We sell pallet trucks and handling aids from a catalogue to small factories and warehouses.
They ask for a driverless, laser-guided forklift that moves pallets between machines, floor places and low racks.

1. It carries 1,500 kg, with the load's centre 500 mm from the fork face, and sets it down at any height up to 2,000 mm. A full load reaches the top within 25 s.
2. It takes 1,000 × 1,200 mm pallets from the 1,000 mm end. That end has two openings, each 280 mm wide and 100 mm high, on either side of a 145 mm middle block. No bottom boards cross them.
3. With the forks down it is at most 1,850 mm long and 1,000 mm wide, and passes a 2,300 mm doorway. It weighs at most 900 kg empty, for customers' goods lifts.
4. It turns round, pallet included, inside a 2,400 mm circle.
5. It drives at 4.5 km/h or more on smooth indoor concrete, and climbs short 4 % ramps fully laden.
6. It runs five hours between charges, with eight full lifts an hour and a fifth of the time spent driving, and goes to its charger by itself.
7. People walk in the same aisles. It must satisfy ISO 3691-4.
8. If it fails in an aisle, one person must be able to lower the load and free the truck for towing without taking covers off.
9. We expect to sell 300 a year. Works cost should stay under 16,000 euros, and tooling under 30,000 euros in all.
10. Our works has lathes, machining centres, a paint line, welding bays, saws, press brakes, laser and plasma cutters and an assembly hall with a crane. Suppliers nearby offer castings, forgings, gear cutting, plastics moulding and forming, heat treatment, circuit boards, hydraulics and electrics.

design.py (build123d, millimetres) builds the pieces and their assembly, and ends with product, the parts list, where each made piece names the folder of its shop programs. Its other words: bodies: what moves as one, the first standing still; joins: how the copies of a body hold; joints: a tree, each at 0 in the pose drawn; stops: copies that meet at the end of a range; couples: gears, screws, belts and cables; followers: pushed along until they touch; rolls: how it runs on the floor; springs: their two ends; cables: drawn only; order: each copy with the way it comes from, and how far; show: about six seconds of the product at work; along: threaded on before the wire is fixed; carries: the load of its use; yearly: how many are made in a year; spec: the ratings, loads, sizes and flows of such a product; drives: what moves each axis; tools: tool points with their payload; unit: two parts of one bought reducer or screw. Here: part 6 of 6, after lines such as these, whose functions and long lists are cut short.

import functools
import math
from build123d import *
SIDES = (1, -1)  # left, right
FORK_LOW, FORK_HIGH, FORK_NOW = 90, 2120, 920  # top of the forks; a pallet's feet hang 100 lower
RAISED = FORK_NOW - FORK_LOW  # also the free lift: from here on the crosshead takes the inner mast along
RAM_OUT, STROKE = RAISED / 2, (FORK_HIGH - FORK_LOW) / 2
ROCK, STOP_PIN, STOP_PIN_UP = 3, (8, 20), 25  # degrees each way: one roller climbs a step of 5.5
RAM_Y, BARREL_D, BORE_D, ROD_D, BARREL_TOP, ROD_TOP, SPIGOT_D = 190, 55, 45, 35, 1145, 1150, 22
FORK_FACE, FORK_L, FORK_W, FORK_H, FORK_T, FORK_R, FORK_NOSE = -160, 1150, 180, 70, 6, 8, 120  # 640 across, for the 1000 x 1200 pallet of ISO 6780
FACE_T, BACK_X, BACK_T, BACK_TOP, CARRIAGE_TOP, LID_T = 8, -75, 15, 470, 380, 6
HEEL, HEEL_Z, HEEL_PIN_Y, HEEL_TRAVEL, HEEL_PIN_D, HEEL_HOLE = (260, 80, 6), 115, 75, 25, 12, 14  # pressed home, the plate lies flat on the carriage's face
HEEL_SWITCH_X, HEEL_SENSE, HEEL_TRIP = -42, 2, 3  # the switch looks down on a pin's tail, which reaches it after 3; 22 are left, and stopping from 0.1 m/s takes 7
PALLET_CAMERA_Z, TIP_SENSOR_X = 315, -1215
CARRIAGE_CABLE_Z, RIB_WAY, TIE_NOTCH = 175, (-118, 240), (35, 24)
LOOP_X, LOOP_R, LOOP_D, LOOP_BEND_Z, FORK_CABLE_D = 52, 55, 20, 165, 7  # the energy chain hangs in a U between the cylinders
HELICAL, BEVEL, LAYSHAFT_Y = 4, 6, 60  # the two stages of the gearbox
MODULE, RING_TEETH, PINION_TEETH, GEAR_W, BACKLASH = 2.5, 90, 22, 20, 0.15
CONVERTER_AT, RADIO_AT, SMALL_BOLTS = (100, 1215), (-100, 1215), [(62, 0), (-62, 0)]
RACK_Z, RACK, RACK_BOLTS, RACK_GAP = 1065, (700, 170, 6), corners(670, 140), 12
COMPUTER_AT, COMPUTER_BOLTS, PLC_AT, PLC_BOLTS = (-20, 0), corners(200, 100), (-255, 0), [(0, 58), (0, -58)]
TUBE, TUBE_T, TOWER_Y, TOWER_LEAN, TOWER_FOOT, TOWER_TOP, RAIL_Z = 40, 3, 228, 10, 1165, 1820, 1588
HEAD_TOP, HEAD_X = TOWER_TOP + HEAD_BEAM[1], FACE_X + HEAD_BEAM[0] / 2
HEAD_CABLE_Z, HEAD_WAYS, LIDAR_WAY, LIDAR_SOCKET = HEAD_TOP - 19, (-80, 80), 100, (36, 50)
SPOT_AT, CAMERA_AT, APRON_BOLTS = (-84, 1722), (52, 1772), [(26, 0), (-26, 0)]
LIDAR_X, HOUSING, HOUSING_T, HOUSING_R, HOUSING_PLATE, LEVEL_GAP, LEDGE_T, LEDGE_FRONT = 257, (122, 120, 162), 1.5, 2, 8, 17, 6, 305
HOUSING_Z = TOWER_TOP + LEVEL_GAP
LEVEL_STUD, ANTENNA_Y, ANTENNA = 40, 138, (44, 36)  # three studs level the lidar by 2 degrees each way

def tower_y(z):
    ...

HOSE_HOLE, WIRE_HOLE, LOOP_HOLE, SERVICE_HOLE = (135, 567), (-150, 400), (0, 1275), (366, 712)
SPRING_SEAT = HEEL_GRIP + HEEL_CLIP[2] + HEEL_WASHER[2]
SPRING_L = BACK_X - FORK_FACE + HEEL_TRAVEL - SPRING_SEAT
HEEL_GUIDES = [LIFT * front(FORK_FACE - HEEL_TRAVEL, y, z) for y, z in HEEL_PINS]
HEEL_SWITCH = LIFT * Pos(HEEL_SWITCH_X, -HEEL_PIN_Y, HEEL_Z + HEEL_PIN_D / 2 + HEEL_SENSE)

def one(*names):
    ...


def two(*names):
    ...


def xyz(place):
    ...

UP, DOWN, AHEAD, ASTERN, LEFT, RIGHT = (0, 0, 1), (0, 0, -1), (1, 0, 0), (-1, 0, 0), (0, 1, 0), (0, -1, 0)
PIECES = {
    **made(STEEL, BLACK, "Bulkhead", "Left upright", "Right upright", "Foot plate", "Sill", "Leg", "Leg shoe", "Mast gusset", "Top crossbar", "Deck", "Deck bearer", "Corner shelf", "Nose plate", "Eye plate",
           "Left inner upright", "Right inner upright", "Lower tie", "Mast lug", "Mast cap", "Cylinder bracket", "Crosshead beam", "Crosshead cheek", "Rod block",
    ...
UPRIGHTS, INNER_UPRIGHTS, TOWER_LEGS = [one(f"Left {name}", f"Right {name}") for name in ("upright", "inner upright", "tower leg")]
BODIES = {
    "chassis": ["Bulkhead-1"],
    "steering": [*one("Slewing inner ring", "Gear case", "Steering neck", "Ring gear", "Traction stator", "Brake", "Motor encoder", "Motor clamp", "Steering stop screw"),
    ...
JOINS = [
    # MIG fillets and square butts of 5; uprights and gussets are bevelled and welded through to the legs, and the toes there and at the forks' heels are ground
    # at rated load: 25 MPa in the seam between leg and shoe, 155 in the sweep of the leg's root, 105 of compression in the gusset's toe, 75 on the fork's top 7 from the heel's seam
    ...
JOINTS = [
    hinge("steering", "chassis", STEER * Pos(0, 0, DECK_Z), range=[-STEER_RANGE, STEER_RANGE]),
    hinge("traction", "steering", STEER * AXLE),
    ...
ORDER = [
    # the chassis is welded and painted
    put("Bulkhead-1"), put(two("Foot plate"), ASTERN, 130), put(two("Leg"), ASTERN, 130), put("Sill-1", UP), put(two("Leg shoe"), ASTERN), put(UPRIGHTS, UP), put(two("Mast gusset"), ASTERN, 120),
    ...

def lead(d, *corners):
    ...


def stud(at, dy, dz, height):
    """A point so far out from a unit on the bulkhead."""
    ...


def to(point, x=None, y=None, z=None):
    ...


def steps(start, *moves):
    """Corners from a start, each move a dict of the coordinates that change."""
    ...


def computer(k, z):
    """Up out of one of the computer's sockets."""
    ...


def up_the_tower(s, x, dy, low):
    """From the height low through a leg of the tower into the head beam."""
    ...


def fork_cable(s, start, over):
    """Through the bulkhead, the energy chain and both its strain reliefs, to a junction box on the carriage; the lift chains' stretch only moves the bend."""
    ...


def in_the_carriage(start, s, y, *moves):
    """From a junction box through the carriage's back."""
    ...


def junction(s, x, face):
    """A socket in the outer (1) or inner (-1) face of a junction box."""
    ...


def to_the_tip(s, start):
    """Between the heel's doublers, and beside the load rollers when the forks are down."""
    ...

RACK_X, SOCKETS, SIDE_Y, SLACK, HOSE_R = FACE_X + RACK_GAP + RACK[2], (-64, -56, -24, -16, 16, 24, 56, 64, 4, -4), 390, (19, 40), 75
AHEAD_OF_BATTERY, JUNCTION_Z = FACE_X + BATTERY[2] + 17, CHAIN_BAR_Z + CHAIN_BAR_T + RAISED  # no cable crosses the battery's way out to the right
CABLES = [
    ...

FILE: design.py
    # the antenna's coaxial lead; computer: radio, PLC, head
    lead(5, *steps(stud(RADIO_AT, -30, 0, 28), dict(x=182), dict(y=RADIO_AT[0], z=TOWER_FOOT), dict(y=200), dict(x=172, y=tower_y(TOWER_FOOT - 30), z=TOWER_FOOT - 30)), *up_the_tower(1, 144, 0, TOWER_FOOT - 30),
         (HEAD_X, ANTENNA_Y, HEAD_TOP - 10)),
    lead(5, *computer(1, RACK_Z + 88), stud(RADIO_AT, 30, -52, 22), stud(RADIO_AT, 30, -35, 22)),
    lead(5, *computer(2, RACK_Z + 82), (RACK_X + 45, -183, RACK_Z + 82), (RACK_X + 45, -183, RACK_Z - 20), (RACK_X + 45, PLC_AT[0] + 52, RACK_Z - 20)),
    *[lead(5, *computer(k, TOWER_FOOT - 18 - dy), (RACK_X + 24, 215, TOWER_FOOT - 18 - dy), *up_the_tower(1, 149, dy, TOWER_FOOT - 18 - dy), *end) for k, dy, end in (
        (4, 3, steps((HEAD_X, LIDAR_WAY, HEAD_CABLE_Z - 6), dict(z=HOUSING_Z + HOUSING_PLATE + LIDAR_SOCKET[1]), dict(x=HEAD_X - 16, y=LIDAR_SOCKET[0]), dict(x=LIDAR_X - 60))),
        (5, -3, [(HEAD_X + 8, HEAD_WAYS[1], HEAD_CABLE_Z), (HEAD_X + 46, HEAD_WAYS[1], HEAD_CABLE_Z), (HEAD_X + 46, HEAD_WAYS[1], TOWER_TOP - 5), (HEAD_X + 32, HEAD_WAYS[1], CAMERA_AT[1] + 17)]))],
    # to the carriage, and in it: both tip sensors and the heel switch plug into the right junction box, the pallet camera into the left
    fork_cable(1, computer(8, LOOP_HOLE[1] - 30), [(0, -2 * LOOP_R)]),
    fork_cable(-1, [(RACK_X + 50, PLC_AT[0] + 30, RACK_Z + 50), (RACK_X + 50, PLC_AT[0] + 30, RACK_Z + 100), (RACK_X + 20, -30, LOOP_HOLE[1] - 6)], []),
    to_the_tip(1, steps(junction(-1, -48, -1), dict(y=-108), dict(y=-100, z=JUNCTION_Z + 56), dict(y=RAM_Y - 40))),
    to_the_tip(-1, [junction(-1, -30, 1)]),
    in_the_carriage([junction(1, -16, 1)], 1, RAM_Y + 4, dict(x=RIB_WAY[0]), dict(z=RIB_WAY[1] + RAISED), dict(y=90), dict(x=BACK_X - 25, y=0, z=PALLET_CAMERA_Z + RAISED), dict(x=FORK_FACE + FACE_T + 30)),
    lead(4, (*junction(-1, -38, -1), "lift"), *steps(to(junction(-1, -38, -1), y=-110), dict(y=-102, z=JUNCTION_Z + 42), dict(x=HEEL_SWITCH_X, y=-HEEL_PIN_Y)), xyz(HEEL_SWITCH * Pos(0, 0, 42))),
]

product = {
    "name": "Laser-guided pallet stacker AGV",
    "yearly": 300,

    "pieces": PIECES,
    "bodies": BODIES,
    "joins": JOINS,
    "joints": JOINTS,
    "stops": [
        {"joint": "inner mast", "at": 0, "between": [INNER_UPRIGHTS[0], "Leg-1"]},
        {"joint": "ram", "at": -RAM_OUT, "between": ["Cylinder rod-1", "Cylinder barrel-1"]},
        {"joint": "ram", "at": STROKE - RAM_OUT, "between": ["Cylinder rod-1", "Cylinder barrel-1"]},
        {"joint": "lift", "at": -RAISED, "between": ["Carriage back-1", "Sill-1"]},
        {"joint": "lift", "at": FORK_HIGH - FORK_NOW, "between": ["Cylinder rod-2", "Cylinder barrel-2"]},
        {"joint": "heel plate", "at": 0, "between": ["Heel circlip-1", "Carriage face-1"]},
        {"joint": "heel plate", "at": HEEL_TRAVEL, "between": ["Heel plate-1", "Carriage face-1"]},
        *[{"joint": f"bogie {k}", "at": s * ROCK, "between": [f"Rocker-{2 * k}", f"Stop pin-{k}"]} for k in (1, 2) for s in SIDES],
    ],
    "couples": [
        {"follows": "layshaft", "drive": "traction", "ratio": BEVEL, "between": ["Gear layshaft-1", "Gear output-1"], "unit": True},
        {"follows": "traction rotor", "drive": "layshaft", "ratio": -HELICAL, "between": ["Gear input-1", "Gear layshaft-1"], "unit": True},
        {"follows": "steering pinion", "drive": "steering", "ratio": -RING_TEETH / PINION_TEETH, "between": ["Steering pinion-1", "Ring gear-1"]},
        {"follows": "encoder pinion", "drive": "steering", "ratio": -RING_TEETH / PINION_TEETH, "between": ["Encoder pinion-1", "Ring gear-1"]},
        # it is the ram that drives the lift, through two leaf chains
        {"follows": "ram", "drive": "lift", "ratio": 0.5, "cable": True},
    ],
    "followers": [{"joint": "inner mast", "between": ["Mast cap-1", "Pilot bush-1", "Roller plate-1"], "toward": -1}],
    "rolls": {"along": AHEAD, "driven_by": "traction", "wheels": [["traction", "Drive tyre-1"], *[[f"load roller {k}", f"Load roller-{k}"] for k in range(1, 5)], *[[f"caster wheel {k}", f"Caster wheel-{k}"] for k in (1, 2)]]},
    "springs": [{"copy": f"Heel spring-{k}", "from": ["heel plate", xyz(g * Pos(0, 0, SPRING_SEAT))], "to": ["lift", xyz(g * Pos(0, 0, SPRING_SEAT + SPRING_L))]} for k, g in enumerate(HEEL_GUIDES, 1)],
    "drives": [
        # 4.3 N m x 24 x 0.92; 5.4 km/h. The brake gives 2.3 kN at the floor: twice what the laden truck needs on 5 %, and 0.24 g empty, where it tips at 0.36 g
        {"joint": "traction", "by": one("Traction stator", "Traction rotor"), "rated": 95, "peak": 240, "speed": 820, "brake": True},
        # 1.27 N m x 164 x 0.85
        {"joint": "steering", "by": one("Steering motor", "Steering shaft"), "rated": 175, "peak": 400, "speed": 90, "brake": False},
        # two 45 mm pistons at 125 and 140 bar, halved by the chains, x 0.92
        {"joint": "lift", "by": one("Cylinder barrel", "Cylinder rod"), "rated": 18200, "peak": 20400, "speed": 102, "brake": True},
    ],
    "tools": [{"on": "Fork-1", "at": [FORK_FACE - 500, 0, FORK_NOW], "payload_kg": 1500}],
    "carries": [{"on": two("Fork"), "newtons": 14700}],
    "cables": CABLES,
    "order": ORDER,
    "show": [
        {"move": {"lift": -RAISED}, "seconds": 1.2},
        {"move": {"traction": -360}, "seconds": 1},
        {"light": True, "move": {"lift": FORK_HIGH - FORK_NOW}, "seconds": 2},
        {"move": {"steering": 80}, "seconds": 0.6},
        {"move": {"steering": 0, "lift": 0}, "seconds": 1},
        {"move": {"traction": 0}, "seconds": 1},
    ],
    "spec": {"grams": 810000, "size": [1670, 900, 2056], "volts": 24, "watts": 4600, "run_hours": 5,
             "work": [{"drive": "lift", "by": "fluid", "out": "lift", "travel": FORK_HIGH - FORK_LOW, "newtons": 14700, "rated": 18200}]},
}
